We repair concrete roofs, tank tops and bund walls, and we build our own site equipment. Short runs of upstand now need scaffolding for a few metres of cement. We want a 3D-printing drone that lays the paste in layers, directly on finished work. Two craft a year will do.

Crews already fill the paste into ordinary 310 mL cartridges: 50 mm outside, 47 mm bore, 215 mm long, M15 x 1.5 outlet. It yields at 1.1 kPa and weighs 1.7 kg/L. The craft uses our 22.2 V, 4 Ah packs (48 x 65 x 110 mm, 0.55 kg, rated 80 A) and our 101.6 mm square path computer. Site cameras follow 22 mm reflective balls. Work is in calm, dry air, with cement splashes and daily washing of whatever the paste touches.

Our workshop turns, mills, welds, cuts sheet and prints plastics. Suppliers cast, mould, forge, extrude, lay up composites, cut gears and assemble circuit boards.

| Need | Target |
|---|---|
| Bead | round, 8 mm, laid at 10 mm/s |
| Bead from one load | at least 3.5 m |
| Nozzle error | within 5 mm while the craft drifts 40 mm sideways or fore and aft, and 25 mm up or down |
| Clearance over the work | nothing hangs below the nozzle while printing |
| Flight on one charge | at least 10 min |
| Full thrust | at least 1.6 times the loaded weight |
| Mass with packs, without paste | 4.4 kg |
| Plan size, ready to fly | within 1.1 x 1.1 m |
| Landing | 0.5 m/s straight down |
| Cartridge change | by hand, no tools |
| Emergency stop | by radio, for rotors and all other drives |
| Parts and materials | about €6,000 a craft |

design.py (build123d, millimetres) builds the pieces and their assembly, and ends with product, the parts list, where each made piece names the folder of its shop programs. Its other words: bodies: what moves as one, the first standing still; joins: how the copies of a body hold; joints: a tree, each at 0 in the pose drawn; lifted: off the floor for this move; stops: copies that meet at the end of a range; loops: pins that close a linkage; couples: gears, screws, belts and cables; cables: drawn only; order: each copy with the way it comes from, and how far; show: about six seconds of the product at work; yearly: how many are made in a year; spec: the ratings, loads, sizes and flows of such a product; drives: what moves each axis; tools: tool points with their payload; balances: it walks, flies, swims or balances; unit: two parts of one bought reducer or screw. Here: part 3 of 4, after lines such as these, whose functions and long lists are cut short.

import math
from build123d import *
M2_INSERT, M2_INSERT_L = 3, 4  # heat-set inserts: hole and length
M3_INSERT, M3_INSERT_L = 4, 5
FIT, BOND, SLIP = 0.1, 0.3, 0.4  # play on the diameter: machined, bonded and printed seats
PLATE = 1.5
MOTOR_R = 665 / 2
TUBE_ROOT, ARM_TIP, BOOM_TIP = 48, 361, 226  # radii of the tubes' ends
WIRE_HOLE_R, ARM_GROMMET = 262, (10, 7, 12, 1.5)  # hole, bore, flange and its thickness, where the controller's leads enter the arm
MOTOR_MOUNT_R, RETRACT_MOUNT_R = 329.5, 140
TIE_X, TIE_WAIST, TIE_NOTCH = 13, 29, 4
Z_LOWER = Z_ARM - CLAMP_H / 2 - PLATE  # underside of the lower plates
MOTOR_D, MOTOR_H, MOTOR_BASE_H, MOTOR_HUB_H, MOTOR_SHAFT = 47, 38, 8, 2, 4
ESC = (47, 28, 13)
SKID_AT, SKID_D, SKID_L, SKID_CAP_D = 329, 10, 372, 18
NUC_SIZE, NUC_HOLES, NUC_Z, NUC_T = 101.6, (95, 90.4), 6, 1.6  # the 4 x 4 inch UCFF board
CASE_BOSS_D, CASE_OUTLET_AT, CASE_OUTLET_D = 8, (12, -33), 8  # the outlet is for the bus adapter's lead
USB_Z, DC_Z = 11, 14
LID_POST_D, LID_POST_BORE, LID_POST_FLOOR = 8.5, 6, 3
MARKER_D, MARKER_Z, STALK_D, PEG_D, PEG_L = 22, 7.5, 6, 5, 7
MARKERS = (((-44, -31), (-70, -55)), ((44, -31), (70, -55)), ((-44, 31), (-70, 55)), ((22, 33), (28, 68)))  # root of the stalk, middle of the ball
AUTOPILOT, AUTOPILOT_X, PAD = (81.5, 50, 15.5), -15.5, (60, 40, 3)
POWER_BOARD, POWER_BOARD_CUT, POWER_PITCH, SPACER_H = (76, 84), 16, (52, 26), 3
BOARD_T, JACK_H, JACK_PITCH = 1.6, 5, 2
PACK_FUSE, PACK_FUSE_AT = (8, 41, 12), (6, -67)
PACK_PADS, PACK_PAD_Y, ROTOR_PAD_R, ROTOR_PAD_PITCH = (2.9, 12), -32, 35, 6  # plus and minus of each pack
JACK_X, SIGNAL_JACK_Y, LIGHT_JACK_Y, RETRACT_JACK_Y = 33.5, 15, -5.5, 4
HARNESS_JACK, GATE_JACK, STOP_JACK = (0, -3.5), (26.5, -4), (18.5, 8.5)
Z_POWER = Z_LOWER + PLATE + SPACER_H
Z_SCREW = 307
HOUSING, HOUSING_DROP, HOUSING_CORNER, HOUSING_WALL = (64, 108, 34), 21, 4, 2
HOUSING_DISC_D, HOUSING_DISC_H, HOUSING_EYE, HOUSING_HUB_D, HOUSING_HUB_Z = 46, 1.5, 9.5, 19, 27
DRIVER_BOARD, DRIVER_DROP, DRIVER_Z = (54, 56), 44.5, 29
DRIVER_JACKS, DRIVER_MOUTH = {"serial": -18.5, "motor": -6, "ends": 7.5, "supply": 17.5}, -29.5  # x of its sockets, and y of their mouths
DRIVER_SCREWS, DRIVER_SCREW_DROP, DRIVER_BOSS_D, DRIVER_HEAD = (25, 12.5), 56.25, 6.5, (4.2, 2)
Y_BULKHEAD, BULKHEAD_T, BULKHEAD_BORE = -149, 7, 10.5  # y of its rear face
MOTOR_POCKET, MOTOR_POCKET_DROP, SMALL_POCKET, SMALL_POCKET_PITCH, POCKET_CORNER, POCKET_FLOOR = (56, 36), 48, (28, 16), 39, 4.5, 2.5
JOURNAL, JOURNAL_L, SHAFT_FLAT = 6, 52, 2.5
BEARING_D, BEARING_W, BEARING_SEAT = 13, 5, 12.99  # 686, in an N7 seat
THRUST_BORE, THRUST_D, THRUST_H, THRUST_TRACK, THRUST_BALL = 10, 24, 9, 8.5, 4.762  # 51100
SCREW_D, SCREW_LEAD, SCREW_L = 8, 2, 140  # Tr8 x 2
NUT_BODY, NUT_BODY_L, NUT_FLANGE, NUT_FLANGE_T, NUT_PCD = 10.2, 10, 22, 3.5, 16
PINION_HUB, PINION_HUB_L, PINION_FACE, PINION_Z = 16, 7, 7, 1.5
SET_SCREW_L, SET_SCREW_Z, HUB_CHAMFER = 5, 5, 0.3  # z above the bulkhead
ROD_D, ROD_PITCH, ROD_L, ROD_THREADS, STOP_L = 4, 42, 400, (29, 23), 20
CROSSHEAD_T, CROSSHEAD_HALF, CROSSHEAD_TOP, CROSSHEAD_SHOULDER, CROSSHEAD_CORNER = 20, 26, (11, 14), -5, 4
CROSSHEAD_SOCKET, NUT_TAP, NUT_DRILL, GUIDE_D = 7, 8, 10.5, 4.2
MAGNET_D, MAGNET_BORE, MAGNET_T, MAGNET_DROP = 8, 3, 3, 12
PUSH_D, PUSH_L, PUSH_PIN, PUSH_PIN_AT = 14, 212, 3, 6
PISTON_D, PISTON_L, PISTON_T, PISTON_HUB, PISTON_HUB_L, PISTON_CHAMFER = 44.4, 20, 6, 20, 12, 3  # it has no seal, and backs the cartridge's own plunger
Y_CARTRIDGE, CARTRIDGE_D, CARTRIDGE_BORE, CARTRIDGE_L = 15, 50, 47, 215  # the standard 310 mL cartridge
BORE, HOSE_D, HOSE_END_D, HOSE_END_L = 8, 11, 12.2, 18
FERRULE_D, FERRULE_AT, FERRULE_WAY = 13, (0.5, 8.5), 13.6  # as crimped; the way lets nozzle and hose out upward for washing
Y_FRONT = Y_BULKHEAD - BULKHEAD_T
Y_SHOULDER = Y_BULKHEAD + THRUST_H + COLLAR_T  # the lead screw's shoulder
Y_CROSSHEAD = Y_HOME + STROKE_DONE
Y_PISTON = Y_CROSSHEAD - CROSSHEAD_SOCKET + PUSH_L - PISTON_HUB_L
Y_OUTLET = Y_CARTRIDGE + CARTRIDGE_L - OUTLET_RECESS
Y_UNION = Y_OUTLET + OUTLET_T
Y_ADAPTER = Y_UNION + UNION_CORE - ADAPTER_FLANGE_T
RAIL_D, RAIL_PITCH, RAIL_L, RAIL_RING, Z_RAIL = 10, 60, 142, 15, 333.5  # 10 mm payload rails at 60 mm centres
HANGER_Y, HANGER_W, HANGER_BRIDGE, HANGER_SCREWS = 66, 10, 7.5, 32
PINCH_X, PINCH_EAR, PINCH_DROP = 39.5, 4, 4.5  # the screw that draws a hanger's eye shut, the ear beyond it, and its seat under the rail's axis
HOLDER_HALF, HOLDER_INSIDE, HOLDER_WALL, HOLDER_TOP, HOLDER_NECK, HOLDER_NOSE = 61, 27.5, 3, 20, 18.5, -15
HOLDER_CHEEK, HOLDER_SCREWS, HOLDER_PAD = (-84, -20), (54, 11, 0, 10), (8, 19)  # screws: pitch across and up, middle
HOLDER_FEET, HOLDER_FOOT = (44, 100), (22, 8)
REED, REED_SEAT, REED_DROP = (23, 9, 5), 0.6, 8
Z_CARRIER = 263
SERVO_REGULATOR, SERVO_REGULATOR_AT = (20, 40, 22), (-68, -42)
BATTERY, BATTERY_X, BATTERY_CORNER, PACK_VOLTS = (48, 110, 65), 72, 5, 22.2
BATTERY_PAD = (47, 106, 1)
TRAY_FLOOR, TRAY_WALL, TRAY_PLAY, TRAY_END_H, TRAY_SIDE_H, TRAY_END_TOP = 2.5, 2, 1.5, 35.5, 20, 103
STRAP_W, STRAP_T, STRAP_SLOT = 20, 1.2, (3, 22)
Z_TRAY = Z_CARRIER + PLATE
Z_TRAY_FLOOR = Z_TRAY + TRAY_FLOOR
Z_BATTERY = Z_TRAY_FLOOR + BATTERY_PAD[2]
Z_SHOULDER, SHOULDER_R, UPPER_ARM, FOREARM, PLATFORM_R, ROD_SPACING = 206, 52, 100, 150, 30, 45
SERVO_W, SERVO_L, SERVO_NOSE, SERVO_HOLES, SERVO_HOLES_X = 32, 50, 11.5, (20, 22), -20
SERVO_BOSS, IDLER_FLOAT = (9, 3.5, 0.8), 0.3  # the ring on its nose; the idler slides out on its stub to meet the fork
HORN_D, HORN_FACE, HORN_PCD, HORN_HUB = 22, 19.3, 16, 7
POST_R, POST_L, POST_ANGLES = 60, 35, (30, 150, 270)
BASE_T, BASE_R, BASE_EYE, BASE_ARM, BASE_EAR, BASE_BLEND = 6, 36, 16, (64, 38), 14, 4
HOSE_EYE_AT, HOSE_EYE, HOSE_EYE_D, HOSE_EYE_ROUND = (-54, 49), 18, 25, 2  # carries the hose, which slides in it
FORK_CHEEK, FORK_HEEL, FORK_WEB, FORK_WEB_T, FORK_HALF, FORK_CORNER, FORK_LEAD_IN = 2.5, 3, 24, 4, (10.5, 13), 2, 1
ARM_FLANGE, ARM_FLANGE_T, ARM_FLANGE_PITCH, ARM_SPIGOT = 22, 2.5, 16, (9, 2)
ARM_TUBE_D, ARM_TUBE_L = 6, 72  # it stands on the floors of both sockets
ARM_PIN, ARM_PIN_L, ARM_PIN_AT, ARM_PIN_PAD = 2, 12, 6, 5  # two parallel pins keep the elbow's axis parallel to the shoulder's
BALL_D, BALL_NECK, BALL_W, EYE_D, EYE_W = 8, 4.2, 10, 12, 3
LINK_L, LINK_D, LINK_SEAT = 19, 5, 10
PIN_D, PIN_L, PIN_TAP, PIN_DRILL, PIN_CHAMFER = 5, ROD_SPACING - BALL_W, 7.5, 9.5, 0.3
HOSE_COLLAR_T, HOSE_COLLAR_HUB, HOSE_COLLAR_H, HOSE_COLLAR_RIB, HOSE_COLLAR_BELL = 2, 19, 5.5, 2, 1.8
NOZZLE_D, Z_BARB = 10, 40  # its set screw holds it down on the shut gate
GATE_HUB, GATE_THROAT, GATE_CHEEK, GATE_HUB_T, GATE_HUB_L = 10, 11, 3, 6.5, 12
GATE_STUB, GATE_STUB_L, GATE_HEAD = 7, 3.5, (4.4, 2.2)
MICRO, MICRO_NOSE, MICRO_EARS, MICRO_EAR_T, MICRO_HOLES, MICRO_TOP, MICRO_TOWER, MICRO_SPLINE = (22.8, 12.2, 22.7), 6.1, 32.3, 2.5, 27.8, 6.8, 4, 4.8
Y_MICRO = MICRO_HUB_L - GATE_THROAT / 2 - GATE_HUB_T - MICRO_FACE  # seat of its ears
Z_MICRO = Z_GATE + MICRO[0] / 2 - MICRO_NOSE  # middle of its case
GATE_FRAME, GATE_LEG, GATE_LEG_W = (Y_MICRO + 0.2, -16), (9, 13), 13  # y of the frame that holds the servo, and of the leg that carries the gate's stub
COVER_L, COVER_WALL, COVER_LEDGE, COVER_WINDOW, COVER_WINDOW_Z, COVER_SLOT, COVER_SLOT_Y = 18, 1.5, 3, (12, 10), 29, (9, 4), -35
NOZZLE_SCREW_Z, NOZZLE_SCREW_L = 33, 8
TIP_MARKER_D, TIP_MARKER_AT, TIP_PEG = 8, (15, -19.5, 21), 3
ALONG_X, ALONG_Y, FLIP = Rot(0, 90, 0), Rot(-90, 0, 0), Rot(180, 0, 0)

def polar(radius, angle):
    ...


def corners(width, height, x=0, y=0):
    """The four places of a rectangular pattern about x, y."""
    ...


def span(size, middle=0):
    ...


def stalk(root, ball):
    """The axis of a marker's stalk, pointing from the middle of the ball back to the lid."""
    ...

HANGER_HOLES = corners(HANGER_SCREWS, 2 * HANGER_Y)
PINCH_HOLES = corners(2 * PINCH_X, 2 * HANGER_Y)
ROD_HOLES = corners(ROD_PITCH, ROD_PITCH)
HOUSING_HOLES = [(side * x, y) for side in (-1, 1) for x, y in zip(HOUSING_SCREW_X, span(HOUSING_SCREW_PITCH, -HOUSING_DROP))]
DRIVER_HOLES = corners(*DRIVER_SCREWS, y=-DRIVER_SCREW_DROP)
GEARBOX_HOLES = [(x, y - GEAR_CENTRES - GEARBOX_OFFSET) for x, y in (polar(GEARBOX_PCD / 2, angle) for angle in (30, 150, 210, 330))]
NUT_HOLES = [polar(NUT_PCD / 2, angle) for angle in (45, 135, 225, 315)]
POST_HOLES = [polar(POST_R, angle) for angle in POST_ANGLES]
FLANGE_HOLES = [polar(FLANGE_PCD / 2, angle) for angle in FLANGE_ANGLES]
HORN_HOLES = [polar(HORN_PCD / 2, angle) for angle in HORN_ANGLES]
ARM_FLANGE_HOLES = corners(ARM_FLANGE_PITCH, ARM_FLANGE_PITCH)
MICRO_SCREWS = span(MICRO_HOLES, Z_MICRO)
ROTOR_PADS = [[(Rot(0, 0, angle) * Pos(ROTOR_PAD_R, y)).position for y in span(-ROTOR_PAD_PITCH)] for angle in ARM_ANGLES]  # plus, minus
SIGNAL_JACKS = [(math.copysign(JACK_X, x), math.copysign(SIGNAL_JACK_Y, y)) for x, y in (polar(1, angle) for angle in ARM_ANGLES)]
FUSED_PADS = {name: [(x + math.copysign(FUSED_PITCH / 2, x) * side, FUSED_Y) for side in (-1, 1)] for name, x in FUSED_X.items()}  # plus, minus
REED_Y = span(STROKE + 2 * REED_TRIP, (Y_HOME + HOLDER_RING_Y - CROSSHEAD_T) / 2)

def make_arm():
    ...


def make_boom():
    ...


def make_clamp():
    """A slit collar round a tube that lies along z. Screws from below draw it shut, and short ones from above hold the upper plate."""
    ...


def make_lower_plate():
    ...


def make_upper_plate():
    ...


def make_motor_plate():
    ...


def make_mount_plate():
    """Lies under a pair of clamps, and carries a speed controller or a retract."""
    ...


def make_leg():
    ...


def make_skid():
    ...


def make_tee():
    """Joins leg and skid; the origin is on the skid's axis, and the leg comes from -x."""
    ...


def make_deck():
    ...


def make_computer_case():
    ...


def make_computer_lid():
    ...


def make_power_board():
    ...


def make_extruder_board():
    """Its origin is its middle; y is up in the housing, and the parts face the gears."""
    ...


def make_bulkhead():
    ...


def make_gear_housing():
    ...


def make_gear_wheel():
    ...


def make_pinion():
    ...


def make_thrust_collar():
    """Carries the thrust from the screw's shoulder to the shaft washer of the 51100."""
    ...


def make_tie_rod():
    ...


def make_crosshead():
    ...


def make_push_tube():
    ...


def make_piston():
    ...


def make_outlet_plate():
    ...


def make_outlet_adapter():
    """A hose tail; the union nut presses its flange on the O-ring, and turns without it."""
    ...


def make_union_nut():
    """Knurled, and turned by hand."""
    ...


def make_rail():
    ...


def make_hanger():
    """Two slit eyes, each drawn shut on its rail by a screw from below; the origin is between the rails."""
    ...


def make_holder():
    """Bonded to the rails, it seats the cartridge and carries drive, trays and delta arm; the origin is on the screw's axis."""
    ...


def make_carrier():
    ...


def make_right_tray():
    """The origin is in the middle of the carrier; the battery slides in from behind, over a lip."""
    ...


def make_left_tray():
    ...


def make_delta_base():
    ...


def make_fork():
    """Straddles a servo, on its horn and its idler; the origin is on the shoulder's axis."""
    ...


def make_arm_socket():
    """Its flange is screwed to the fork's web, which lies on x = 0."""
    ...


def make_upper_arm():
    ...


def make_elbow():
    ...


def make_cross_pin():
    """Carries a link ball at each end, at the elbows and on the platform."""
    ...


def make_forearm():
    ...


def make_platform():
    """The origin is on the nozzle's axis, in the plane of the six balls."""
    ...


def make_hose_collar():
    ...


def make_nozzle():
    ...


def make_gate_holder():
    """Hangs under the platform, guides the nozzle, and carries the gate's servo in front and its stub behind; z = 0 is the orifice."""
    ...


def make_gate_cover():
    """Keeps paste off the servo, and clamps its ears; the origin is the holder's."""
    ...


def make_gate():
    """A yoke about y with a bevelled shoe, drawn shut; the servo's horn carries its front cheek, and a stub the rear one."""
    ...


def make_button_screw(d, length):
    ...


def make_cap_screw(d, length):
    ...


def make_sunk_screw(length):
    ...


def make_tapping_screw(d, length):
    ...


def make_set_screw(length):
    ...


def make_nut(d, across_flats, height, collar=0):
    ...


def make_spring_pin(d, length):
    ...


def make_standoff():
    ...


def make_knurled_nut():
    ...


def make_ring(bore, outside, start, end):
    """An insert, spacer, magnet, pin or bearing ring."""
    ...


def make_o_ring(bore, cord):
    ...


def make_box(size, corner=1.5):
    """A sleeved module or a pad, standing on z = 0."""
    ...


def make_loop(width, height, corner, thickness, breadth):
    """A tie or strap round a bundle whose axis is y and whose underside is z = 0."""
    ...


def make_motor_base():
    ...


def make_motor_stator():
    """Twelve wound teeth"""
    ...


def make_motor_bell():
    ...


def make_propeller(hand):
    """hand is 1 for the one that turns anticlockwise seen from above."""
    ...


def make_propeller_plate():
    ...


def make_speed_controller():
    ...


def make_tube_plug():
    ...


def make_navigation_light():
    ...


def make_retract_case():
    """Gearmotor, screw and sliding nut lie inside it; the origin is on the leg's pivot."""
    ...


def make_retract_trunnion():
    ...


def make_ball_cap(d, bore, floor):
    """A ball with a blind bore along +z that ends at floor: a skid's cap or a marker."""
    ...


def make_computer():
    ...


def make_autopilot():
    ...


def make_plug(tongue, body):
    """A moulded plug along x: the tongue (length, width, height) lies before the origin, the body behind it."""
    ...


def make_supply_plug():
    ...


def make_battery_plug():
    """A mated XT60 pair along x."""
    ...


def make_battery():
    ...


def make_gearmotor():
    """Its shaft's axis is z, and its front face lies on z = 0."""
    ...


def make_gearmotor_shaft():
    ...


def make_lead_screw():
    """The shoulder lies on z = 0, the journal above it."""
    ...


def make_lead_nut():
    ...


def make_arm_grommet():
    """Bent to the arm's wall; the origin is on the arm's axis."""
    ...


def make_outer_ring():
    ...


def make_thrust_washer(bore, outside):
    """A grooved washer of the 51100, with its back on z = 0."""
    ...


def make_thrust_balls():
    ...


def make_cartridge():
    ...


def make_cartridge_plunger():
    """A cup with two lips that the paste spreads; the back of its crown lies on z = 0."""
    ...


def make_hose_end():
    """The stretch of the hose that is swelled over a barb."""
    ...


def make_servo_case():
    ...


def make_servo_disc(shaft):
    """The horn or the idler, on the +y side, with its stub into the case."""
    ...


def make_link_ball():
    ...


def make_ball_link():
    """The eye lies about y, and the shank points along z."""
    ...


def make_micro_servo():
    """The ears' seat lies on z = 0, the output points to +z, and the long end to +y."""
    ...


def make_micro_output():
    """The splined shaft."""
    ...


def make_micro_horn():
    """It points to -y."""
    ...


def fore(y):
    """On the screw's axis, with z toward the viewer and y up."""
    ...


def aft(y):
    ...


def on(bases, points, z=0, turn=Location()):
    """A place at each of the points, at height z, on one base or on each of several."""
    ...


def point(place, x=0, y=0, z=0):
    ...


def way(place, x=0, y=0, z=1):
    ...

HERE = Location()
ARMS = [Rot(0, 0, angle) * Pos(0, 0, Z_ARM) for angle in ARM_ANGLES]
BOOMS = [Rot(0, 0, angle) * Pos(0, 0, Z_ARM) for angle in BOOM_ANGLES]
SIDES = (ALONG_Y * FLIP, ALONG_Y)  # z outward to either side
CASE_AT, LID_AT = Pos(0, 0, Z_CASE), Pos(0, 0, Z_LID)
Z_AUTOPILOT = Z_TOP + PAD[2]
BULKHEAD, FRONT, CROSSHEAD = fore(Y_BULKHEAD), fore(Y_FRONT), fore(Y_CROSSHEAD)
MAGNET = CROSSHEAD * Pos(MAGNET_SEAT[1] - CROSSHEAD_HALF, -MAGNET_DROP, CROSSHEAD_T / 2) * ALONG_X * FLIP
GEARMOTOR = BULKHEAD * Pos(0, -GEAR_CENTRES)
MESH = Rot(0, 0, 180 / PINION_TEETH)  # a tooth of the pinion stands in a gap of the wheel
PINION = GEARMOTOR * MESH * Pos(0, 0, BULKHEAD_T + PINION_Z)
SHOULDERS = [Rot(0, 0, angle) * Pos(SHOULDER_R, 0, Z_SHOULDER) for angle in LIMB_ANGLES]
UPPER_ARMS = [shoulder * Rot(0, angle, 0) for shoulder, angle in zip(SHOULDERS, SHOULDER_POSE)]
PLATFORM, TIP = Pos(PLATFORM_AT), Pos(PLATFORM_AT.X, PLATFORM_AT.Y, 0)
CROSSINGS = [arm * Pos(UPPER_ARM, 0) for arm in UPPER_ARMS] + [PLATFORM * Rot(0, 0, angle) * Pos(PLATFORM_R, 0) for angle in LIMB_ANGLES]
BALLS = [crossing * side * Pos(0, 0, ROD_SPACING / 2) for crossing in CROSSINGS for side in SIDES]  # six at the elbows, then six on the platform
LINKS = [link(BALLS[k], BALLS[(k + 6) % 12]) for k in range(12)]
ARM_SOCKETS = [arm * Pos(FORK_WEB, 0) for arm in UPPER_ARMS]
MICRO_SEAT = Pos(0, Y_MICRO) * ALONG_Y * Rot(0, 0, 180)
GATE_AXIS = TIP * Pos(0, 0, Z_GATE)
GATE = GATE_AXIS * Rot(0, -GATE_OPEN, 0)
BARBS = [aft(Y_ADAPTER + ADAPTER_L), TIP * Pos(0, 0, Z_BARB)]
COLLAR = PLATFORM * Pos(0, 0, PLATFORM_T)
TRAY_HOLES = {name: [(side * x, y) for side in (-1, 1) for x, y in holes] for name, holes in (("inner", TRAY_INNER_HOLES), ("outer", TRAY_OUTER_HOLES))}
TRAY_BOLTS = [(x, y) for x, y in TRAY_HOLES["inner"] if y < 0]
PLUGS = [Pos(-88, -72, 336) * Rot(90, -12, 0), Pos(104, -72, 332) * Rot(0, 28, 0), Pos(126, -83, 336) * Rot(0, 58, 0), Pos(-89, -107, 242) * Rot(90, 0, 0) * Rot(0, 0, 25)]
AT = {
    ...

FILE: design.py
    "Lid screw": on(CASE_AT, corners(*NUC_HOLES), NUC_Z + NUC_T + LID_POST_FLOOR),
    "Marker": [LID_AT * stalk(*marker)[0] for marker in MARKERS],
    "USB plug": [CASE_AT * Pos(-NUC_SIZE / 2 - 2, 0, USB_Z) * Rot(0, 0, 180)],
    "Micro USB plug": [Pos(AUTOPILOT_X - AUTOPILOT[0] / 2, 0, Z_AUTOPILOT + AUTOPILOT[2] / 2) * Rot(0, 0, 180)],
    "Supply plug": [CASE_AT * Pos(NUC_SIZE / 2 + 2, 0, DC_Z) * ALONG_X],
    "Hanger": [Rot(0, 0, turn) * Pos(0, HANGER_Y, Z_RAIL) for turn in (180, 0)],
    "Hanger insert": on(HERE, sorted(HANGER_HOLES + PINCH_HOLES, key=lambda hole: hole[1]), Z_LOWER),
    "Pinch screw": on(HERE, PINCH_HOLES, Z_RAIL - PINCH_DROP, FLIP),
    "Hanger screw": on(HERE, HANGER_HOLES, Z_LOWER + PLATE),
    "Rail": on(HERE, [(x, -RAIL_L / 2) for x in span(RAIL_PITCH)], Z_RAIL, Rot(0, 0, 90)),
    "Holder": [Pos(0, 0, Z_SCREW)],
    "Holder insert": on(BULKHEAD, corners(*HOLDER_SCREWS)) + on(HERE, corners(*HOLDER_FEET), Z_TRAY, FLIP),
    "End switch": [Pos(REED_SEAT - HOLDER_INSIDE - HOLDER_WALL, y, Z_SCREW - REED_DROP) * Rot(0, -90, 0) * Rot(0, 0, 90) for y in REED_Y],
    "Bulkhead": [BULKHEAD],
    "Bulkhead screw": on(FRONT, corners(*HOLDER_SCREWS)),
    "Bearing outer ring": [FRONT * Pos(0, 0, z) for z in (-BEARING_W, HOUSING_HUB_Z + 1)],
    "Bearing inner ring": [FRONT * Pos(0, 0, z) for z in (-BEARING_W, HOUSING_HUB_Z + 1)],
    "Thrust washer": [aft(Y_BULKHEAD)],
    "Thrust balls": [aft(Y_BULKHEAD + THRUST_H / 2)],
    "Thrust race": [fore(Y_BULKHEAD + THRUST_H)],
    "Thrust collar": [fore(Y_SHOULDER)],
    "Lead screw": [fore(Y_SHOULDER)],
    "Lead nut": [CROSSHEAD * Pos(0, 0, CROSSHEAD_T)],
    "Lead nut screw": on(CROSSHEAD, NUT_HOLES, CROSSHEAD_T + NUT_FLANGE_T),
    "Gearmotor": [GEARMOTOR],
    "Gearmotor shaft": [GEARMOTOR * MESH],
    "Gearmotor screw": on(BULKHEAD, GEARBOX_HOLES, POCKET_FLOOR),
    "Gear wheel": [FRONT],
    "Pinion": [PINION],
    "Gear set screw": [gear * Pos(SHAFT_FLAT + SET_SCREW_L, 0, z) * ALONG_X for gear, z in ((FRONT, SET_SCREW_Z), (PINION, SET_SCREW_Z - PINION_Z))],
    "Gear housing": [FRONT],
    "Housing insert": on(FRONT, HOUSING_HOLES, turn=FLIP),
    "Housing screw": on(BULKHEAD, HOUSING_HOLES, turn=FLIP),
    "Extruder board": [FRONT * Pos(0, -DRIVER_DROP, DRIVER_Z) * Rot(0, 180, 0)],
    "Extruder board screw": on(FRONT, DRIVER_HOLES, HOUSING[2] - DRIVER_HEAD[1]),
    "Extruder board nut": on(FRONT, DRIVER_HOLES, DRIVER_Z - BOARD_T, FLIP),
    "Tie rod": on(aft(Y_FRONT), ROD_HOLES),
    "Stop nut": on(aft(Y_BULKHEAD), [(x, y) for x, y in ROD_HOLES if y > 0]),
    "Seat nut": on(fore(Y_OUTLET), ROD_HOLES),  # the knurled nuts clamp the outlet plate on these, and not on the cartridge
    "Crosshead": [CROSSHEAD],
    "Magnet": [MAGNET],
    "Magnet screw": [MAGNET * Pos(0, 0, MAGNET_T)],
    "Push tube": [Pos(0, Y_CROSSHEAD - CROSSHEAD_SOCKET, Z_SCREW) * Rot(0, 0, 90)],
    "Tube screw": [CROSSHEAD * Pos(0, CROSSHEAD_TOP[1], CROSSHEAD_SOCKET / 2) * ALONG_Y],
    "Piston": [aft(Y_PISTON)],
    "Piston pin": [aft(Y_PISTON + PUSH_PIN_AT) * Pos(PISTON_HUB / 2, 0) * ALONG_X],
    "Cartridge": [aft(Y_CARTRIDGE)],
    "Cartridge plunger": [aft(Y_PISTON + PISTON_L)],
    "Outlet plate": [aft(Y_OUTLET)],
    "Knurled nut": on(aft(Y_UNION), ROD_HOLES),
    "Union nut": [aft(Y_UNION)],
    "Outlet adapter": [aft(Y_ADAPTER)],
    "Outlet seal": [aft(Y_ADAPTER - 1)],
    "Hose end": BARBS,
    "Hose ferrule": BARBS,
    "Carrier": [Pos(0, 0, Z_CARRIER)],
    "Carrier screw": on(HERE, corners(*HOLDER_FEET), Z_CARRIER, FLIP),
    "Left tray": [Pos(0, 0, Z_TRAY)],
    "Right tray": [Pos(0, 0, Z_TRAY)],
    "Tray sunk screw": on(HERE, TRAY_HOLES["inner"], Z_TRAY_FLOOR),
    "Tray screw": on(HERE, TRAY_HOLES["outer"], Z_CARRIER, FLIP),
    "Tray nut": on(HERE, TRAY_HOLES["outer"], Z_TRAY_FLOOR) + on(HERE, TRAY_BOLTS, Z_CARRIER, FLIP),
    "Tray pad": on(HERE, [(-BATTERY_X, 0), (BATTERY_X, 0)], Z_TRAY_FLOOR),

    "Battery": on(HERE, [(-BATTERY_X, 0), (BATTERY_X, 0)], Z_BATTERY),
    "Hook pad": on(HERE, [(-BATTERY_X + 3, 0.6 - BATTERY[1] / 2), (BATTERY_X, 0.6 - BATTERY[1] / 2)], Z_TRAY + TRAY_END_H + 7, Rot(90, 0, 0)),
    "Battery strap": [Rot(0, 0, turn) * Pos(BATTERY_X, 0, Z_CARRIER) for turn in (180, 0)],
    "Power plug": PLUGS,
    "Post": on(HERE, POST_HOLES, Z_CARRIER - POST_L),
    "Post screw": on(HERE, POST_HOLES[2:], Z_TRAY),
    "Delta base": [Pos(0, 0, Z_SHOULDER + SERVO_W / 2)],
    "Base screw": on(HERE, POST_HOLES, Z_SHOULDER + SERVO_W / 2, FLIP),
    "Servo": SHOULDERS,
    "Servo horn": UPPER_ARMS,
    "Servo idler": [arm * Pos(0, -IDLER_FLOAT) * FLIP for arm in UPPER_ARMS],
    "Servo screw": on(SHOULDERS, corners(*SERVO_HOLES, x=SERVO_HOLES_X), SERVO_W / 2 + BASE_T),
    "Fork": UPPER_ARMS,
    "Horn screw": [arm * Pos(x, y, z) * side * Pos(0, 0, HORN_FACE + FORK_CHEEK) for arm in UPPER_ARMS for side, y in zip(SIDES, (-IDLER_FLOAT, 0)) for x, z in HORN_HOLES],
    "Fork insert": on([socket * ALONG_X for socket in ARM_SOCKETS], ARM_FLANGE_HOLES),
    "Arm socket": ARM_SOCKETS,
    "Socket screw": on([socket * ALONG_X for socket in ARM_SOCKETS], ARM_FLANGE_HOLES, ARM_FLANGE_T),
    "Upper arm": [socket * Rot(90, 0, 0) for socket in ARM_SOCKETS],
    "Arm pin": on(ARM_SOCKETS, [(ARM_PIN_AT, 0), (ARM_TUBE_L - ARM_PIN_AT, 0)], ARM_PIN_L / 2),
    "Elbow": CROSSINGS[:3],
    "Cross pin": [crossing * ALONG_Y * Pos(0, 0, -PIN_L / 2) for crossing in CROSSINGS],
    "Link ball": BALLS,
    "Ball link": LINKS,
    "Link screw": [ball * Pos(0, 0, BALL_W / 2) for ball in BALLS],
    "Forearm": [upper * Pos(0, 0, LINK_SEAT) for upper in LINKS[:6]],
    "Platform": [PLATFORM],
    "Hose collar": [COLLAR],
    "Collar screw": on(COLLAR, FLANGE_HOLES, HOSE_COLLAR_T),
    "Gate holder": [TIP],
    "Gate holder insert": on(PLATFORM, FLANGE_HOLES),
    "Nozzle": [TIP],
    "Nozzle insert": [TIP * Pos(0, GATE_LEG[1], NOZZLE_SCREW_Z) * ALONG_Y],
    "Nozzle set screw": [TIP * Pos(0, NOZZLE_D / 2 + NOZZLE_SCREW_L, NOZZLE_SCREW_Z) * ALONG_Y],
    "Gate servo": [GATE_AXIS * MICRO_SEAT],
    "Gate servo output": [GATE * MICRO_SEAT],
    "Gate horn": [GATE * MICRO_SEAT],
    "Gate cover": [TIP],
    "Gate servo screw": [TIP * Pos(0, Y_MICRO - COVER_LEDGE, z) * SIDES[0] for z in MICRO_SCREWS],
    "Gate": [GATE],
    "Gate screw": [GATE * Pos(0, -GATE_THROAT / 2 - GATE_HEAD[1]) * ALONG_Y],
    "Tip marker": [TIP * Pos(*TIP_MARKER_AT) * Rot(0, -90, 0)],
}


def copies(name, piece):
    return [place * piece for place in AT[name]]


if __name__ == "__main__":
    lock_nut, insert, small_insert = make_nut(3, 5.5, 2.4, 1.6), make_ring(3, M3_INSERT, -M3_INSERT_L, 0), make_ring(2, M2_INSERT, -M2_INSERT_L, 0)
    assembly = Compound(children=[
        *copies("Lower plate", make_lower_plate()),  # Lower plate
        *copies("Upper plate", make_upper_plate()),  # Upper plate
        *copies("Arm", make_arm()),  # Arm
        *copies("Arm grommet", make_arm_grommet()),  # Arm grommet
        *copies("Boom", make_boom()),  # Boom
        *copies("Root clamp", make_clamp()),  # Root clamp
        *copies("Root screw", make_button_screw(3, 18)),  # Root screw
        *copies("Upper plate screw", make_button_screw(3, 6)),  # Upper plate screw
        *copies("Outer clamp", make_clamp()),  # Outer clamp
        *copies("Mount plate", make_mount_plate()),  # Mount plate
        *copies("Motor plate", make_motor_plate()),  # Motor plate
        *copies("Mount screw", make_button_screw(3, 18)),  # Mount screw
        *copies("Motor plate screw", make_button_screw(3, 6)),  # Motor plate screw
        *copies("Motor base", make_motor_base()),  # Motor base
        *copies("Motor stator", make_motor_stator()),  # Motor stator
        *copies("Motor bearing", make_ring(MOTOR_SHAFT + 0.02, 9, 0, 4)),  # Motor bearing
        *copies("Motor bell", make_motor_bell()),  # Motor bell
        *copies("Motor screw", make_button_screw(3, 6)),  # Motor screw
        *copies("Propeller CCW", make_propeller(1)),  # Propeller CCW
        *copies("Propeller CW", make_propeller(-1)),  # Propeller CW
        *copies("Propeller plate", make_propeller_plate()),  # Propeller plate
        *copies("Propeller screw", make_button_screw(3, 12)),  # Propeller screw
        *copies("Speed controller", make_speed_controller()),  # Speed controller
        *copies("Cable tie", make_loop(TIE_WAIST, ESC[2] + PLATE, 0, 1, 2.5)),  # Cable tie
        *copies("Navigation light", make_navigation_light()),  # Navigation light
        *copies("Tube plug", make_tube_plug()),  # Tube plug
        *copies("Retract", make_retract_case()),  # Retract
        *copies("Retract trunnion", make_retract_trunnion()),  # Retract trunnion
        *copies("Retract screw", make_button_screw(3, 6)),  # Retract screw
        *copies("Leg", make_leg()),  # Leg
        *copies("Tee", make_tee()),  # Tee
        *copies("Leg bolt", make_button_screw(3, 25)),  # Leg bolt
        *copies("Leg nut", lock_nut),  # Leg nut
        *copies("Skid", make_skid()),  # Skid
        *copies("Skid cap", make_ball_cap(SKID_CAP_D, SKID_D - 0.6, -3)),  # Skid cap
        *copies("Power board", make_power_board()),  # Power board
        *copies("Board spacer", make_ring(3.2, 6, 0, SPACER_H)),  # Board spacer
        *copies("Board screw", make_button_screw(3, 12)),  # Board screw
        *copies("Board nut", lock_nut),  # Board nut
        *copies("Pack fuse", make_box(PACK_FUSE)),  # Pack fuse
        *copies("Foam pad", make_box(PAD)),  # Foam pad
        *copies("Autopilot", make_autopilot()),  # Autopilot
        *copies("Receiver", make_box((30, 16, 8))),  # Receiver
        *copies("Computer regulator", make_box((24, 38, 10))),  # Computer regulator
        *copies("Autopilot regulator", make_box((24, 15, 6))),  # Autopilot regulator
        *copies("Servo regulator", make_box(SERVO_REGULATOR, 4)),  # Servo regulator
        *copies("Bus adapter", make_box((30, 20, 8))),  # Bus adapter
        *copies("Deck standoff", make_standoff()),  # Deck standoff
        *copies("Deck", make_deck()),  # Deck
        *copies("Computer case", make_computer_case()),  # Computer case
        *copies("Case insert", insert),  # Case insert
        *copies("Deck screw", make_button_screw(3, 8)),  # Deck screw
        *copies("Computer", make_computer()),  # Computer
        *copies("Computer lid", make_computer_lid()),  # Computer lid
        *copies("Lid screw", make_cap_screw(3, 8)),  # Lid screw
        *copies("Marker", make_ball_cap(MARKER_D, PEG_D + BOND, MARKER_D / 2 - PEG_L)),  # Marker
        *copies("USB plug", make_plug((10, 12, 4.54), (27, 14, 8))),  # USB plug
        *copies("Micro USB plug", make_plug((5, 7, 2.04), (19, 10, 6.5))),  # Micro USB plug
        *copies("Supply plug", make_supply_plug()),  # Supply plug
        *copies("Hanger", make_hanger()),  # Hanger
        *copies("Hanger insert", insert),  # Hanger insert
        *copies("Pinch screw", make_button_screw(3, 12)),  # Pinch screw
        *copies("Hanger screw", make_button_screw(3, 6)),  # Hanger screw
        *copies("Rail", make_rail()),  # Rail
        *copies("Holder", make_holder()),  # Holder
        *copies("Holder insert", insert),  # Holder insert
        *copies("End switch", make_box(REED, 1)),  # End switch
        *copies("Bulkhead", make_bulkhead()),  # Bulkhead
        *copies("Bulkhead screw", make_button_screw(3, 12)),  # Bulkhead screw
        *copies("Bearing outer ring", make_outer_ring()),  # Bearing outer ring
        *copies("Bearing inner ring", make_ring(JOURNAL, 8.2, 0, BEARING_W)),  # Bearing inner ring
        *copies("Thrust washer", make_thrust_washer(THRUST_BORE + 1, THRUST_D)),  # Thrust washer
        *copies("Thrust balls", make_thrust_balls()),  # Thrust balls
        *copies("Thrust race", make_thrust_washer(THRUST_BORE, THRUST_D - 0.2)),  # Thrust race
        *copies("Thrust collar", make_thrust_collar()),  # Thrust collar
        *copies("Lead screw", make_lead_screw()),  # Lead screw
        *copies("Lead nut", make_lead_nut()),  # Lead nut
        *copies("Lead nut screw", make_cap_screw(3, 10)),  # Lead nut screw
        *copies("Gearmotor", make_gearmotor()),  # Gearmotor
        *copies("Gearmotor shaft", make_gearmotor_shaft()),  # Gearmotor shaft
        *copies("Gearmotor screw", make_button_screw(3, 6)),  # Gearmotor screw
        *copies("Gear wheel", make_gear_wheel()),  # Gear wheel
        *copies("Pinion", make_pinion()),  # Pinion
        *copies("Gear set screw", make_set_screw(SET_SCREW_L)),  # Gear set screw
        *copies("Gear housing", make_gear_housing()),  # Gear housing
        *copies("Housing insert", insert),  # Housing insert
        *copies("Housing screw", make_button_screw(3, 12)),  # Housing screw
        *copies("Extruder board", make_extruder_board()),  # Extruder board
        *copies("Extruder board screw", make_cap_screw(2, 8)),  # Extruder board screw
        *copies("Extruder board nut", make_nut(2, 4, 1.6)),  # Extruder board nut
        *copies("Tie rod", make_tie_rod()),  # Tie rod
        *copies("Stop nut", make_nut(ROD_D, 7, STOP_L)),  # Stop nut
        *copies("Seat nut", make_nut(ROD_D, 7, 3.2, 1.8)),  # Seat nut
        *copies("Crosshead", make_crosshead()),  # Crosshead
        *copies("Magnet", make_ring(MAGNET_BORE, MAGNET_D, 0, MAGNET_T)),  # Magnet
        *copies("Magnet screw", make_button_screw(2.5, 10)),  # Magnet screw
        *copies("Push tube", make_push_tube()),  # Push tube
        *copies("Tube screw", make_button_screw(3, 8)),  # Tube screw
        *copies("Piston", make_piston()),  # Piston
        *copies("Piston pin", make_spring_pin(PUSH_PIN, PISTON_HUB)),  # Piston pin
        *copies("Cartridge", make_cartridge()),  # Cartridge
        *copies("Cartridge plunger", make_cartridge_plunger()),  # Cartridge plunger
        *copies("Outlet plate", make_outlet_plate()),  # Outlet plate
        *copies("Knurled nut", make_knurled_nut()),  # Knurled nut
        *copies("Union nut", make_union_nut()),  # Union nut
        *copies("Outlet adapter", make_outlet_adapter()),  # Outlet adapter
        *copies("Outlet seal", make_o_ring(8, 2.5)),  # Outlet seal
        *copies("Hose end", make_hose_end()),  # Hose end
        *copies("Hose ferrule", make_ring(HOSE_END_D - 0.4, FERRULE_D, *FERRULE_AT)),  # Hose ferrule
        *copies("Carrier", make_carrier()),  # Carrier
        *copies("Carrier screw", make_button_screw(3, 6)),  # Carrier screw
        *copies("Left tray", make_left_tray()),  # Left tray
        *copies("Right tray", make_right_tray()),  # Right tray
        *copies("Tray sunk screw", make_sunk_screw(10)),  # Tray sunk screw
        *copies("Tray screw", make_button_screw(3, 10)),  # Tray screw
        *copies("Tray nut", lock_nut),  # Tray nut
        *copies("Tray pad", make_box(BATTERY_PAD)),  # Tray pad
        *copies("Battery", make_battery()),  # Battery
        *copies("Hook pad", make_box((26, 11, 1.5), 1)),  # Hook pad
        *copies("Battery strap", make_loop(BATTERY[0], BATTERY[2] + Z_BATTERY - Z_CARRIER, BATTERY_CORNER, STRAP_T, STRAP_W)),  # Battery strap
        *copies("Power plug", make_battery_plug()),  # Power plug
        *copies("Post", make_nut(3, 7, POST_L)),  # Post
        *copies("Post screw", make_button_screw(3, 8)),  # Post screw
        *copies("Delta base", make_delta_base()),  # Delta base
        *copies("Base screw", make_button_screw(3, 12)),  # Base screw
        *copies("Servo", make_servo_case()),  # Servo
        *copies("Servo horn", make_servo_disc(-SERVO_W / 4)),  # Servo horn
        *copies("Servo idler", make_servo_disc(SERVO_W / 4)),  # Servo idler
        *copies("Servo screw", make_button_screw(2.5, 10)),  # Servo screw
        *copies("Fork", make_fork()),  # Fork
        *copies("Horn screw", make_cap_screw(2, 5)),  # Horn screw
        *copies("Fork insert", small_insert),  # Fork insert
        *copies("Arm socket", make_arm_socket()),  # Arm socket
        *copies("Socket screw", make_cap_screw(2, 6)),  # Socket screw
        *copies("Upper arm", make_upper_arm()),  # Upper arm
        *copies("Arm pin", make_spring_pin(ARM_PIN, ARM_PIN_L)),  # Arm pin
        *copies("Elbow", make_elbow()),  # Elbow
        *copies("Cross pin", make_cross_pin()),  # Cross pin
        *copies("Link ball", make_link_ball()),  # Link ball
        *copies("Ball link", make_ball_link()),  # Ball link
        *copies("Link screw", make_button_screw(3, 16)),  # Link screw
        *copies("Forearm", make_forearm()),  # Forearm
        *copies("Platform", make_platform()),  # Platform
        *copies("Hose collar", make_hose_collar()),  # Hose collar
        *copies("Collar screw", make_cap_screw(2, 10)),  # Collar screw
        *copies("Gate holder", make_gate_holder()),  # Gate holder
        *copies("Gate holder insert", small_insert),  # Gate holder insert
        *copies("Nozzle", make_nozzle()),  # Nozzle
        *copies("Nozzle insert", make_ring(3, M3_INSERT, -4, 0)),  # Nozzle insert
        *copies("Nozzle set screw", make_set_screw(NOZZLE_SCREW_L)),  # Nozzle set screw
        *copies("Gate servo", make_micro_servo()),  # Gate servo
        *copies("Gate servo output", make_micro_output()),  # Gate servo output
        *copies("Gate horn", make_micro_horn()),  # Gate horn
        *copies("Gate cover", make_gate_cover()),  # Gate cover
        *copies("Gate servo screw", make_tapping_screw(2, 10)),  # Gate servo screw
        *copies("Gate", make_gate()),  # Gate
        *copies("Gate screw", make_cap_screw(2, 6)),  # Gate screw
        *copies("Tip marker", make_ball_cap(TIP_MARKER_D, TIP_PEG + BOND, 0)),  # Tip marker
    ])


# ======== The product

UP, DOWN, FORWARD, BACK = (0, 0, 1), (0, 0, -1), (0, -1, 0), (0, 1, 0)
BLACK, ORANGE, GREY, DARK = "#1d1d1f anodised", "#e2651e anodised", "#8b9096 plastic", "#2b2b2c plastic"
ALUMINIUM, STRONG_ALUMINIUM, STAINLESS, ACETAL = "aluminium 6061-T6", "aluminium 7075-T6", "stainless steel 316", "acetal (POM)"
MOTOR = "brushless outrunner motor 47 x 38, 400 KV, 12 slots, 14 poles, 22 V 25 A"
SERVO = "serial-bus servo 32 x 50 x 38, 254:1, 12 V, 1.8 N m, with 0.29 degree position sensor"
RETRACT = "electric landing gear retract actuator for 16 mm legs, 5 V, 2 A at stall, self-locking, with end switches"
GEAR_MOTOR = "gear motor 37 mm, 12 V, 20 rpm, 0.9 N m at 0.5 A, 3.3 V encoder"
LEAD_SCREW = "lead screw Tr8 x 2 x 140 with a 6 mm journal and bronze flange nut"
THRUST_BEARING = "thrust ball bearing 51100, 10 x 24 x 9"
BALL_LINK = "ball link M3, 8 mm steel ball, tilt 36 degrees"
CARTRIDGE = "empty cartridge 310 mL, 50 x 215, outlet M15 x 1.5, with its lip plunger"
MICRO_SERVO = "micro servo 23 x 12 with aluminium case and metal gears, 5 V, 0.18 N m"


def named(name, *numbers):
    """Names of the given copies of a piece, or of all of them."""
    return [f"{name}-{k}" for k in numbers or range(1, len(AT[name]) + 1)]


def share(k, of, *names):
    """The k-th of so many equal shares of the copies of each piece."""
    return [f"{name}-{n}" for name in names for each in [len(AT[name]) // of] for n in range((k - 1) * each + 1, k * each + 1)]


def every(*names):
    return share(1, 1, *names)


def made(folder, material, finish, **more):
    return {"folder": folder, "material": material, "finish": finish, **more}


def unit(name, material, finish, grams, **more):
    return {"bought": name, "material": material, "finish": finish, "grams": grams, **more}


def standard(size, *names, finish="blackened steel", **more):
    return {name: {"bought": size, "finish": finish, **more} for name in names}


def thread(d, start, end, male=False, pitch=None):
    return {"male": male, "d": d, "pitch": pitch or {2: 0.4, 2.5: 0.45, 3: 0.5, 4: 0.7}[d], "from": start, "to": end}


def tapped(d, holes, start, end):
    return [thread(d, (x, y, start), (x, y, end)) for x, y in holes]


def joined(how, firsts, seconds):
    """Each of the first copies is joined to its share of the second."""
    return [[first, seconds[k * len(seconds) // len(firsts)], how] for k, first in enumerate(firsts)]


def put(names, come_from=None, travel=40, **more):
    return {"put": names, **({"from": come_from, "travel": travel} if come_from is not None else {}), **more}


def fit(names, travel=35, x=0, y=0, z=1):
    """Each copy comes along one of its own axes; those that come the same way share a step."""
    ways = {}
    for copy in names:
        name, number = copy.rsplit("-", 1)
        ways.setdefault(tuple(round(v, 6) for v in way(AT[name][int(number) - 1], x, y, z)), []).append(copy)
    return [put(together, come_from, travel) for come_from, together in ways.items()]


def group(name, steps, come_from, travel):
    return [{"group": name, "steps": steps}, put(["@" + name], come_from, travel)]


def on_body(stop):
    """A stop of a lead is a point of the frame, or (body, point)."""
    return (stop[0], Vector(stop[1])) if isinstance(stop, tuple) and len(stop) == 2 else ("frame", Vector(stop))


def cable(d, colour, *through):
    bodies, points = zip(*map(on_body, through))
    legs = [Vector(), *((end - start).normalized() for start, end in zip(points, points[1:])), Vector()]
    return {"d": d, "finish": colour if " " in colour else f"{colour} plastic", "through": [[body, at, (legs[k] + legs[k + 1]).normalized()] for k, (body, at) in enumerate(zip(bodies, points))]}


def on_pad(x, y, *_):
    return (x, y, Z_PADS), (x, y, Z_PADS + 3)


def cores(d, apart, *through, pads=(), colours=("red", "black")):
    """Cores side by side; they start on pads of the power board, if these are given."""
    starts = [on_pad(*pad) for pad in pads] or [()] * len(colours)
    return [cable(d, colour, *start, *((body, at + Vector(apart) * ((len(colours) - 1) / 2 - k)) for body, at in map(on_body, through))) for k, (colour, start) in enumerate(zip(colours, starts))]


def along(place, *points):
    return [point(place, *p) for p in points]


Z_PADS, PACK_WIRE = Z_POWER + BOARD_T, 4.2


def power_jack(x, y):
    """The end of a lead that is plugged into the power board."""
    return (x, y, Z_PADS + JACK_H + 4), (x, y, Z_PADS + JACK_H)


def driver_jack(name):
    """The end of a lead that is plugged into the extruder board from below."""
    return along(AT["Extruder board"][0], *((DRIVER_JACKS[name], DRIVER_MOUTH - drop, BOARD_T + JACK_H / 2) for drop in (6, 0)))


def rotor_leads(arm, pads, jack):
    """Supply and signal run inside the arm, and part at plugs beside the speed controller."""
    (inner, outer), hole = span(ESC[0], MOTOR_MOUNT_R), WIRE_HOLE_R
    bullets, plug = along(arm, (276, 0, -20), (296, 0, -19)), along(arm, (296, 0, -35), (276, 0, -29))
    supply = [*along(arm, (42, 0, 1), (50, 0, 1), (62, 0, 1), (90, 0, 1), (hole - 40, 0, 1), (hole - 14, 0, 1.5), (hole - 4, 0, -1.5), (hole + 0.8, 0, -9), (hole + 5, 0, -17)), *bullets, point(arm, inner, 0, -19)]
    signal = [*along(arm, (outer, 7, -22), (360, 7, -24), (362, 6, -31), (350, 4, -37), (324, 2, -39)), *plug,
              *along(arm, (hole + 2, 0, -21), (hole - 1.8, 0, -10), (hole - 4.5, 0, -5), (hole - 18, 0, -3), (hole - 40, 0, -3), (90, 0, -3), (62, 0, -3), (52, 0, -2), (44, 0, 4))]
    phases = [cable(2.4, colour, *along(arm, (outer, t, -19), (366 + t, t - 4, -18), (376 + t, -17, -6 + t), (362, -29 - t, 0), (342 + t, -34, 7), (MOTOR_R + t, -29, 17), (MOTOR_R + t, 2 - MOTOR_D / 2, 17)))
              for colour, t in (("red", -2.6), ("black", 0), ("orange", 2.6))]
    return [*cores(2.8, way(arm, 0, 2.9, 0), *supply, pads=pads), *cores(5, way(arm, 0, 5, 0), *bullets), cable(1.4, "grey", *signal, *power_jack(*jack)), cable(5, "black", *plug), *phases]


def light_lead(arm, side):
    plug = along(arm, (235, side * 12, -17), (215, side * 10, -15))
    outside = [*along(arm, (ARM_TIP + 2, side * 6, -6), (367, side * 17, -12), (350, side * 23, -17), (300, side * 22, -23), (262, side * 15, -26 if side < 0 else -19)), *plug,
               *along(arm, (150, side * 9, -11), (108, side * 22, -4), (88, side * 30, 0), (58, side * 28, 0), (40, side * 18, 6))]
    return [*cores(1.6, (0, 1.2, 1.2), *outside, *power_jack(-side * JACK_X, LIGHT_JACK_Y), colours=("orange", "orange")), cable(5, "black", *plug)]


def retract_lead(boom, side):
    plug = along(boom, (156, 24, -13), (134, 28, -9))
    outside = [*along(boom, (RETRACT_MOUNT_R + 60, 0, -19), (210, 4, -20), (208, 18, -19)), *plug, *along(boom, (110, 32, -4), (*polar(88, 22.5), 0), (*polar(50, 22.5), 2), (*polar(42, 18), 7))]
    return [*(cable(1.2, colour, *(at + Vector(0, 1.1, 0.7) * pin for at in outside), *power_jack(side * JACK_X, RETRACT_JACK_Y + JACK_PITCH * pin)) for colour, pin in (("black", -1), ("red", 0), ("white", 1))),
            cable(6, "black", *plug)]


def gate_lead(*through):
    """Ground, 5 V and signal, each from its own pin of the socket."""
    x, y = GATE_JACK
    return [cable(1, colour, *power_jack(x, y + JACK_PITCH * pin)[::-1], *((body, at - Vector(1.1, 0) * pin) for body, at in map(on_body, through)))
            for colour, pin in (("black", -1), ("red", 0), ("white", 1))]


def pack_lead(side, plug):
    """From the power board, through the gap between the near arms, to a pack's plug; the fuse lies in the red core."""
    def mirrored(*points):
        return [(side * x, y, z) for x, y, z in points]

    (x, y), z = PACK_FUSE_AT, Z_LOWER + PLATE + PACK_FUSE[2] / 2
    front, rear = span(PACK_FUSE[1], y)
    plus, minus = (on_pad(side * at, PACK_PAD_Y) for at in PACK_PADS)
    red, black = ([Vector(at) + Vector(-side * 1.7, 1.4) * k for at in (*mirrored((20, -102, 339), (46, -94, 336)), *plug)] for k in (1, -1))
    return [cable(PACK_WIRE, "red", *plus, *mirrored((4.6, -37, 354.5), (x, rear + 3, z + 3.5), (x, rear, z + 3))),
            cable(PACK_WIRE, "red", *mirrored((x, front, z), (x + 1, front - 5, z - 1)), *red),
            cable(PACK_WIRE, "black", *minus, *mirrored((11, -41, 357.5), (10, -62, 357.5), (12, -94, 355)), *black)]


def side_run(side):
    """From the rear edge of the power board, over it, and out between a boom and a near arm."""
    return [(side * x, y, z) for x, y, z in ((9, 30, 360), (20, 10, 361.5), (35, -12, 360), (47, -19.5, 350), (81, -33.5, 349))]


def front_run(shift):
    """Out between the near arms, and down beside the extruder."""
    return [(x + shift, y, z + shift) for x, y, z in ((13, -74, 361), (20, -95, 353), (36, -98, 330), (39, -79, 300), (38, -74, 262))]


def bus_socket(servo, x, below=0):
    return point(SHOULDERS[servo], x, -10, -SERVO_W / 2 + 2 - below)


def plug_ends(plug):
    return [along(plug, (side * 12, 0, 0), (side * 19, 0, 0)) for side in (-1, 1)]


(LEFT_PACK, LEFT_BOARD), (RIGHT_BOARD, RIGHT_PACK), (EXTRUDER_FEED, EXTRUDER_LOAD), (SERVO_FEED, SERVO_LOAD) = map(plug_ends, PLUGS)
GATE_PLUG = ((52, -51, 140), (76, -59, 127))

# A lead that is drawn as one strand has its cores in one sleeve, an in-line plug is a thick stretch of its lead, and the small plugs on the boards aren't drawn
CABLES = [
    # The paste hose, 8 mm bore; only its two swelled ends are pieces, simplified. The loop behind the cartridge pays it out through the eye as the arm goes down.
    cable(HOSE_D, "#9a9791 plastic", *along(BARBS[0], (0, 0, HOSE_END_L), (0, 0, HOSE_END_L + 20)), (-4, 313, 304), (-16, 331, 292), (-32, 338, 272), (-47, 330, 250), (-56, 307, 233), (-59, 262, 226),
          (-58, 200, 232), (-56, 145, 246), (-54, 105, 253), (-53, 82, 251), (-53, 62, 241), (*HOSE_EYE_AT, Z_SHOULDER + (SERVO_W + BASE_T) / 2), (-60, 41, 204), (-68, 37, 183), (-68, 33, 162),
          *(("platform", at) for at in ((-19, 7, 96), (-10.5, 3, 80), *along(BARBS[1], (0, 0, HOSE_END_L + 9), (0, 0, HOSE_END_L))))),
    *(lead for rotor in zip(ARMS, ROTOR_PADS, SIGNAL_JACKS) for lead in rotor_leads(*rotor)),
    *light_lead(ARMS[0], 1), *light_lead(ARMS[1], -1), *retract_lead(BOOMS[0], -1), *retract_lead(BOOMS[1], 1),
    *cores(PACK_WIRE, (0, 3, 3.1), (-96, -46, 320), (-110, -54, 309), (-128, -64, 298), (-137, -70, 306), (-127, -73, 323), *LEFT_PACK[::-1]),
    *cores(PACK_WIRE, (0, 3, 3.1), (96, -46, 312), (112, -50, 303), (130, -60, 301), (135, -69, 311), *RIGHT_PACK[::-1]),
    *pack_lead(-1, LEFT_BOARD[::-1]), *pack_lead(1, [(70, -80, 338), *RIGHT_BOARD[::-1]]),
    *cores(2.6, (2, 2, 0), *side_run(-1), (-98, -46, 344), (-112, -60, 332), (-137, -70, 313), (-144, -92, 274), (-133, -106, 244), (-118, -108, 233), *SERVO_FEED[::-1], pads=FUSED_PADS["servos"]),
    *cores(2, (0, 2.2, 0), *SERVO_LOAD, (-65, -92, 253), (-68, -72, 253), (-68, -62, 253)),
    *cores(2, (-1.6, 1.6, 0), *side_run(1), (98, -48, 350), (104, -66, 356), (109, -80, 357), *EXTRUDER_FEED[::-1], pads=FUSED_PADS["extruder"]),
    *cores(2, (-2.1, 0, 0), *EXTRUDER_LOAD, (141, -70, 298), (141, -52, 274), (126, -44, 256), (74, -52, 232), (40, -84, 218), (14, -132, 208), (-8, -164, 208), (-16, -178, 217), *driver_jack("supply"),
           colours=("grey", "black")),  # grey is plus, on pin 2 of the socket
    cable(9, "black", (122, -54, 297), (126, -56, 288), (130, -58, 278)),  # cell alarm on the right pack's balance lead
    cable(3, "red", (96, -38, 320), (112, -44, 314), (122, -54, 297)),
    cable(7, "red", (130, -58, 278), (140, -60, 268), (148, -60, 252)),
    cable(3.6, "black", *along(GEARMOTOR, (15, 0, -63), (22, -3, -61), (25, -18, -44), (18, -36, -12), (9, -48, 12), (6, -48, 26)), *driver_jack("motor")),
    # The home switch lies on pins 3 and 4 of the socket and stops the return; the far switch lies on pins 1 and 2 and stops the feed
    *(core for k, y, between in ((1, REED_Y[0], [(-36, -112, 272)]), (-1, REED_Y[1], [(-37, -70, 287), (-37, -104, 270)]))
      for core in cores(1.2, (1.3, 0, 0), (-33, y + k * REED[0] / 2, Z_SCREW - REED_DROP), (-35, y + k * 18, Z_SCREW - REED_DROP - 5), *between, (-26 - k, -134, 234), (-15 - k, -156, 220), (-9 - k, -175, 219),
                        *(at - Vector(k * JACK_PITCH, 0) for at in driver_jack("ends")), colours=("black", "black"))),
    cable(4, "black", *along(AT["USB plug"][0], (37, 0, 0), (47, 0, 4)), (-116, 0, 385), (-112, 0, 378), *along(AT["Micro USB plug"][0], (40, 0, 0), (29, 0, 0))),
    cable(3.6, "black", *along(AT["Supply plug"][0], (0, 0, 42), (0, 0, 48)), (113, 2, 393), (109, 8, 379), (90, 14, 374), (56, 22, 379), (42, 44, 376), (34, 68, 373), (22, 78, 372), (12, 78, 372)),
    *cores(2, (-2.2, 0, 0), (11, 38, 359), (6, 38, 368), (1, 44, 372), (0, 49, 372), pads=FUSED_PADS["computer"]),
    *cores(1.4, (0, 0, 1.5), (-12, 39, 360), (-13, 38, 369), (-24, 35, 374), (-56, 31, 373), (-70, 18, 370), (-72, 7.5, 369.5), pads=FUSED_PADS["autopilot"]),
    *cores(1.4, (0, 0, 1.5), (-72, -7.5, 369.5), (-70, -20, 371), (-56, -33, 375), (-34, -34, 377.5), (AUTOPILOT_X - 12, -23, 377.5)),
    cable(4, "red", *power_jack(*HARNESS_JACK)[::-1], (0, -14, 361), (0, -34, 361), (-2, -52, 361), (-5, -62, 372), (-9, -48, 380), (AUTOPILOT_X + 4, -23, 377.5)),  # signals only: controllers, retracts, gate, current, voltage
    cable(2, "white", (53, 2, 371), (44, 9, 375), (30, 30, 378), (12, 34, 378), (AUTOPILOT_X + 20, 23, 377.5)),
    cable(1.4, "black", (53, -2, 371), (43, -2, 372), (32, 2, 367), (22, 5, 361), *power_jack(*STOP_JACK)),
    *(cable(1.2, "black", (83, side * 4, 372), (94, side * 10, 373), (112, side * 26, 376)) for side in (-1, 1)),  # aerials
    cable(2, "black", (AUTOPILOT_X + 20, -23, 377.5), (5, -40, 377), (8, -58, 370), *front_run(-2), (28, -112, 226), (21, -156, 217), (19, -175, 218), *driver_jack("serial")),

    cable(3, "black", *along(CASE_AT * Pos(CASE_OUTLET_AT), (0, 0, NUC_Z), (0, 0, -4)), (13, -42, 373), (14, -58, 368), *front_run(2), (34, -66, 244), (29, -40, 237), (27, -8, 234), (15, 0, 232)),  # USB to the bus adapter
    *cores(1.2, (0, 1.3, 0), (-15, 0, 232), (-30, 4, 234), (-41, 7, 227), (-43, 7, 204), (-42, 0, 180), bus_socket(0, -17, 10), bus_socket(0, -17), colours=("black",) * 2),  # data and ground of the shoulders' bus
    *cores(1.8, (0, 1.9, 0), (-68, -22, 250), (-70, -8, 238), (-66, 4, 206), (-50, 0, 180), bus_socket(0, -17, 12), bus_socket(0, -17), colours=("black",) * 2),
    *(core for run in ([bus_socket(0, -28), bus_socket(0, -28, 10), (-19, -20, 172), (8, -33, 172), bus_socket(1, -17, 10), bus_socket(1, -17)],
                       [bus_socket(1, -28), bus_socket(1, -28, 10), (28, 4, 172), bus_socket(2, -28, 10), bus_socket(2, -28)])
      for core in cores(1.4, (0, 1.5, 0), *run, colours=("black",) * 3)),
    *gate_lead((24, -14, 362), (16, -40, 362), *front_run(0), (16, -72, 238), (12, -72, 214), (14, -48, 186), (27, -44, 170), (38, -46, 152), *GATE_PLUG,
               *(("rod 3", point(LINKS[2], 0, 5.5, z)) for z in (42, 80, 122)), *(("platform", point(TIP, *at)) for at in ((4, -44, 60), (0, COVER_SLOT_Y, 46), (0, COVER_SLOT_Y, Z_MICRO + MICRO[0] / 2)))),
    cable(7, "black", *GATE_PLUG),
]

ORDER = [
    put(["Lower plate-1"]),
    *fit(every("Board screw")), *fit(every("Board spacer")), *fit(every("Power board")), *fit(every("Board nut")), *fit(every("Pack fuse")),
    put(every("Root clamp"), UP), *fit(every("Arm", "Boom"), 45, x=1, z=0), *fit(every("Root screw")), put(every("Arm grommet"), DOWN, 15),
    *fit(every("Outer clamp")[0::2], 120, z=-1), *fit(every("Outer clamp")[1::2], 65, z=-1), put(named("Mount plate", 1, 2, 3, 4), DOWN),
    *(step for k in (1, 2) for step in group(f"retract {k}", [put(share(k, 2, "Retract", "Retract trunnion")), put(named("Mount plate", 4 + k), UP), *fit(share(k, 2, "Retract screw"))], DOWN, 40)),
    *fit(every("Mount screw")),
    *(step for k in range(1, 5) for step in group(f"motor {k}", [put(share(k, 4, "Motor base", "Motor stator", "Motor bearing", "Motor bell")), put(share(k, 4, "Motor plate"), DOWN), *fit(share(k, 4, "Motor screw"))], UP, 40)),
    *fit(every("Motor plate screw")),
    put(every("Speed controller"), DOWN), put(every("Cable tie"), in_place="tied"), *fit(every("Navigation light", "Tube plug")),
    *fit(every("Leg"), x=1, z=0), *fit(every("Tee"), x=1, z=0), *fit(every("Leg bolt")), *fit(every("Leg nut")), *fit(every("Skid"), SKID_L, x=1, z=0), *fit(every("Skid cap"), z=-1),
    *group("extruder", [
        put(["Holder-1"]), *fit(every("Holder insert")), *fit(every("End switch")),
        *group("drive", [
            put(["Crosshead-1"]), *fit(every("Magnet")), *fit(every("Magnet screw")), put(["Push tube-1"], BACK), *fit(every("Tube screw")), put(every("Lead screw", "Lead nut"), FORWARD, SCREW_L), *fit(every("Lead nut screw")),
            put(["Thrust collar-1"], FORWARD, 60), put(every("Thrust race", "Thrust balls", "Thrust washer"), FORWARD, 60),
            *group("bulkhead", [
                put(["Bulkhead-1"]), put(named("Tie rod", 1, 3), BACK),
                *(step for k in (1, 2) for step in group(f"guide rod {k}", [put(named("Tie rod", 2 * k)), put(named("Stop nut", k), FORWARD)], BACK, 20)),
                put(every("Gearmotor", "Gearmotor shaft"), BACK, 25), *fit(every("Gearmotor screw"))], FORWARD, ROD_L),
            put(["Bearing outer ring-1", "Bearing inner ring-1"], FORWARD, 60)], FORWARD, ROD_L),
        *fit(every("Bulkhead screw")), put(["Gear wheel-1"], FORWARD), put(["Pinion-1"], FORWARD), *fit(every("Gear set screw")), put(["Piston-1"], BACK, 130), *fit(every("Piston pin")),
        *group("housing", [put(["Gear housing-1"]), *fit(every("Housing insert")), put(["Bearing outer ring-2", "Bearing inner ring-2"], BACK),
                           put(["Extruder board-1"], path=[(0, 0, 1.3), (0, 3, 0), (0, 0, 5.2), (0, 40, 0)]),
                           *fit(every("Extruder board screw")), *fit(every("Extruder board nut"))], FORWARD, 45),
        *fit(every("Housing screw"), 15), put(every("Rail"), BACK, RAIL_L + 5),
        *(step for k, side in ((1, FORWARD), (2, BACK)) for step in group(f"hanger {k}", [put(share(k, 2, "Hanger")), *fit(share(k, 2, "Hanger insert"))], side, 15))], DOWN, 60),
    *fit(every("Hanger screw")), *fit(every("Pinch screw")),
    # Every lead is plugged into the power board before the upper plate goes on; the plate comes off again without loosening an arm.
    put(["Upper plate-1"], UP), *fit(every("Upper plate screw", "Deck standoff")),
    *group("carrier", [put(["Carrier-1"]), put(every("Left tray", "Right tray"), UP), *fit(every("Tray sunk screw", "Tray screw", "Post screw")), *fit(every("Tray nut")), put(every("Tray pad"), UP),
                       put(every("Post"), DOWN), *fit(every("Servo regulator"))], DOWN, 60),
    *fit(every("Carrier screw")),
    *group("delta base", [put(["Delta base-1"]), *(put(share(k, 3, "Servo", "Servo horn", "Servo idler"), DOWN) for k in (1, 2, 3)), *fit(every("Servo screw")), *fit(every("Bus adapter"))], DOWN, 40),
    *fit(every("Base screw")),
    *(step for k in (1, 2, 3) for step in group(f"upper arm {k}", [
        put(share(k, 3, "Fork")), *fit(share(k, 3, "Fork insert")), *fit(share(k, 3, "Arm socket"), x=1, z=0), *fit(share(k, 3, "Socket screw")), *fit(share(k, 3, "Upper arm"), x=1, z=0),
        *fit(share(k, 3, "Elbow"), x=1, z=0), *fit(share(k, 3, "Arm pin")), *fit(named("Cross pin", k), 40)], way(UPPER_ARMS[k - 1], 1, 0, 0), 30)),
    *fit(every("Horn screw"), 12),
    *(step for k in range(1, 7) for step in group(f"forearm {k}", [put(named("Forearm", k)), *(put(named("Ball link", n) + named("Link ball", n), way(LINKS[n - 1], z=-1), 15) for n in (k, k + 6))], way(BALLS[k - 1]), 6)),
    *fit(share(1, 2, "Link screw"), 18),
    *group("platform", [
        put(["Gate holder-1"]), *fit(every("Gate holder insert", "Nozzle insert")),
        {"group": "gate", "steps": [put(["Gate-1"]), put(["Gate horn-1"], FORWARD)]}, put(["@gate"], path=[(0, -GATE_STUB_L, 0), (0, 0, -30)]),
        put(every("Gate servo", "Gate servo output"), FORWARD), *fit(every("Gate screw")), put(["Gate cover-1"], FORWARD), *fit(every("Gate servo screw")), *fit(every("Tip marker"), z=-1),
        put(["Platform-1"], UP), *fit(named("Cross pin", 4, 5, 6), 40), put(["Hose collar-1"], UP), *fit(every("Collar screw"))], DOWN, 40),
    *fit(share(2, 2, "Link screw"), 18),
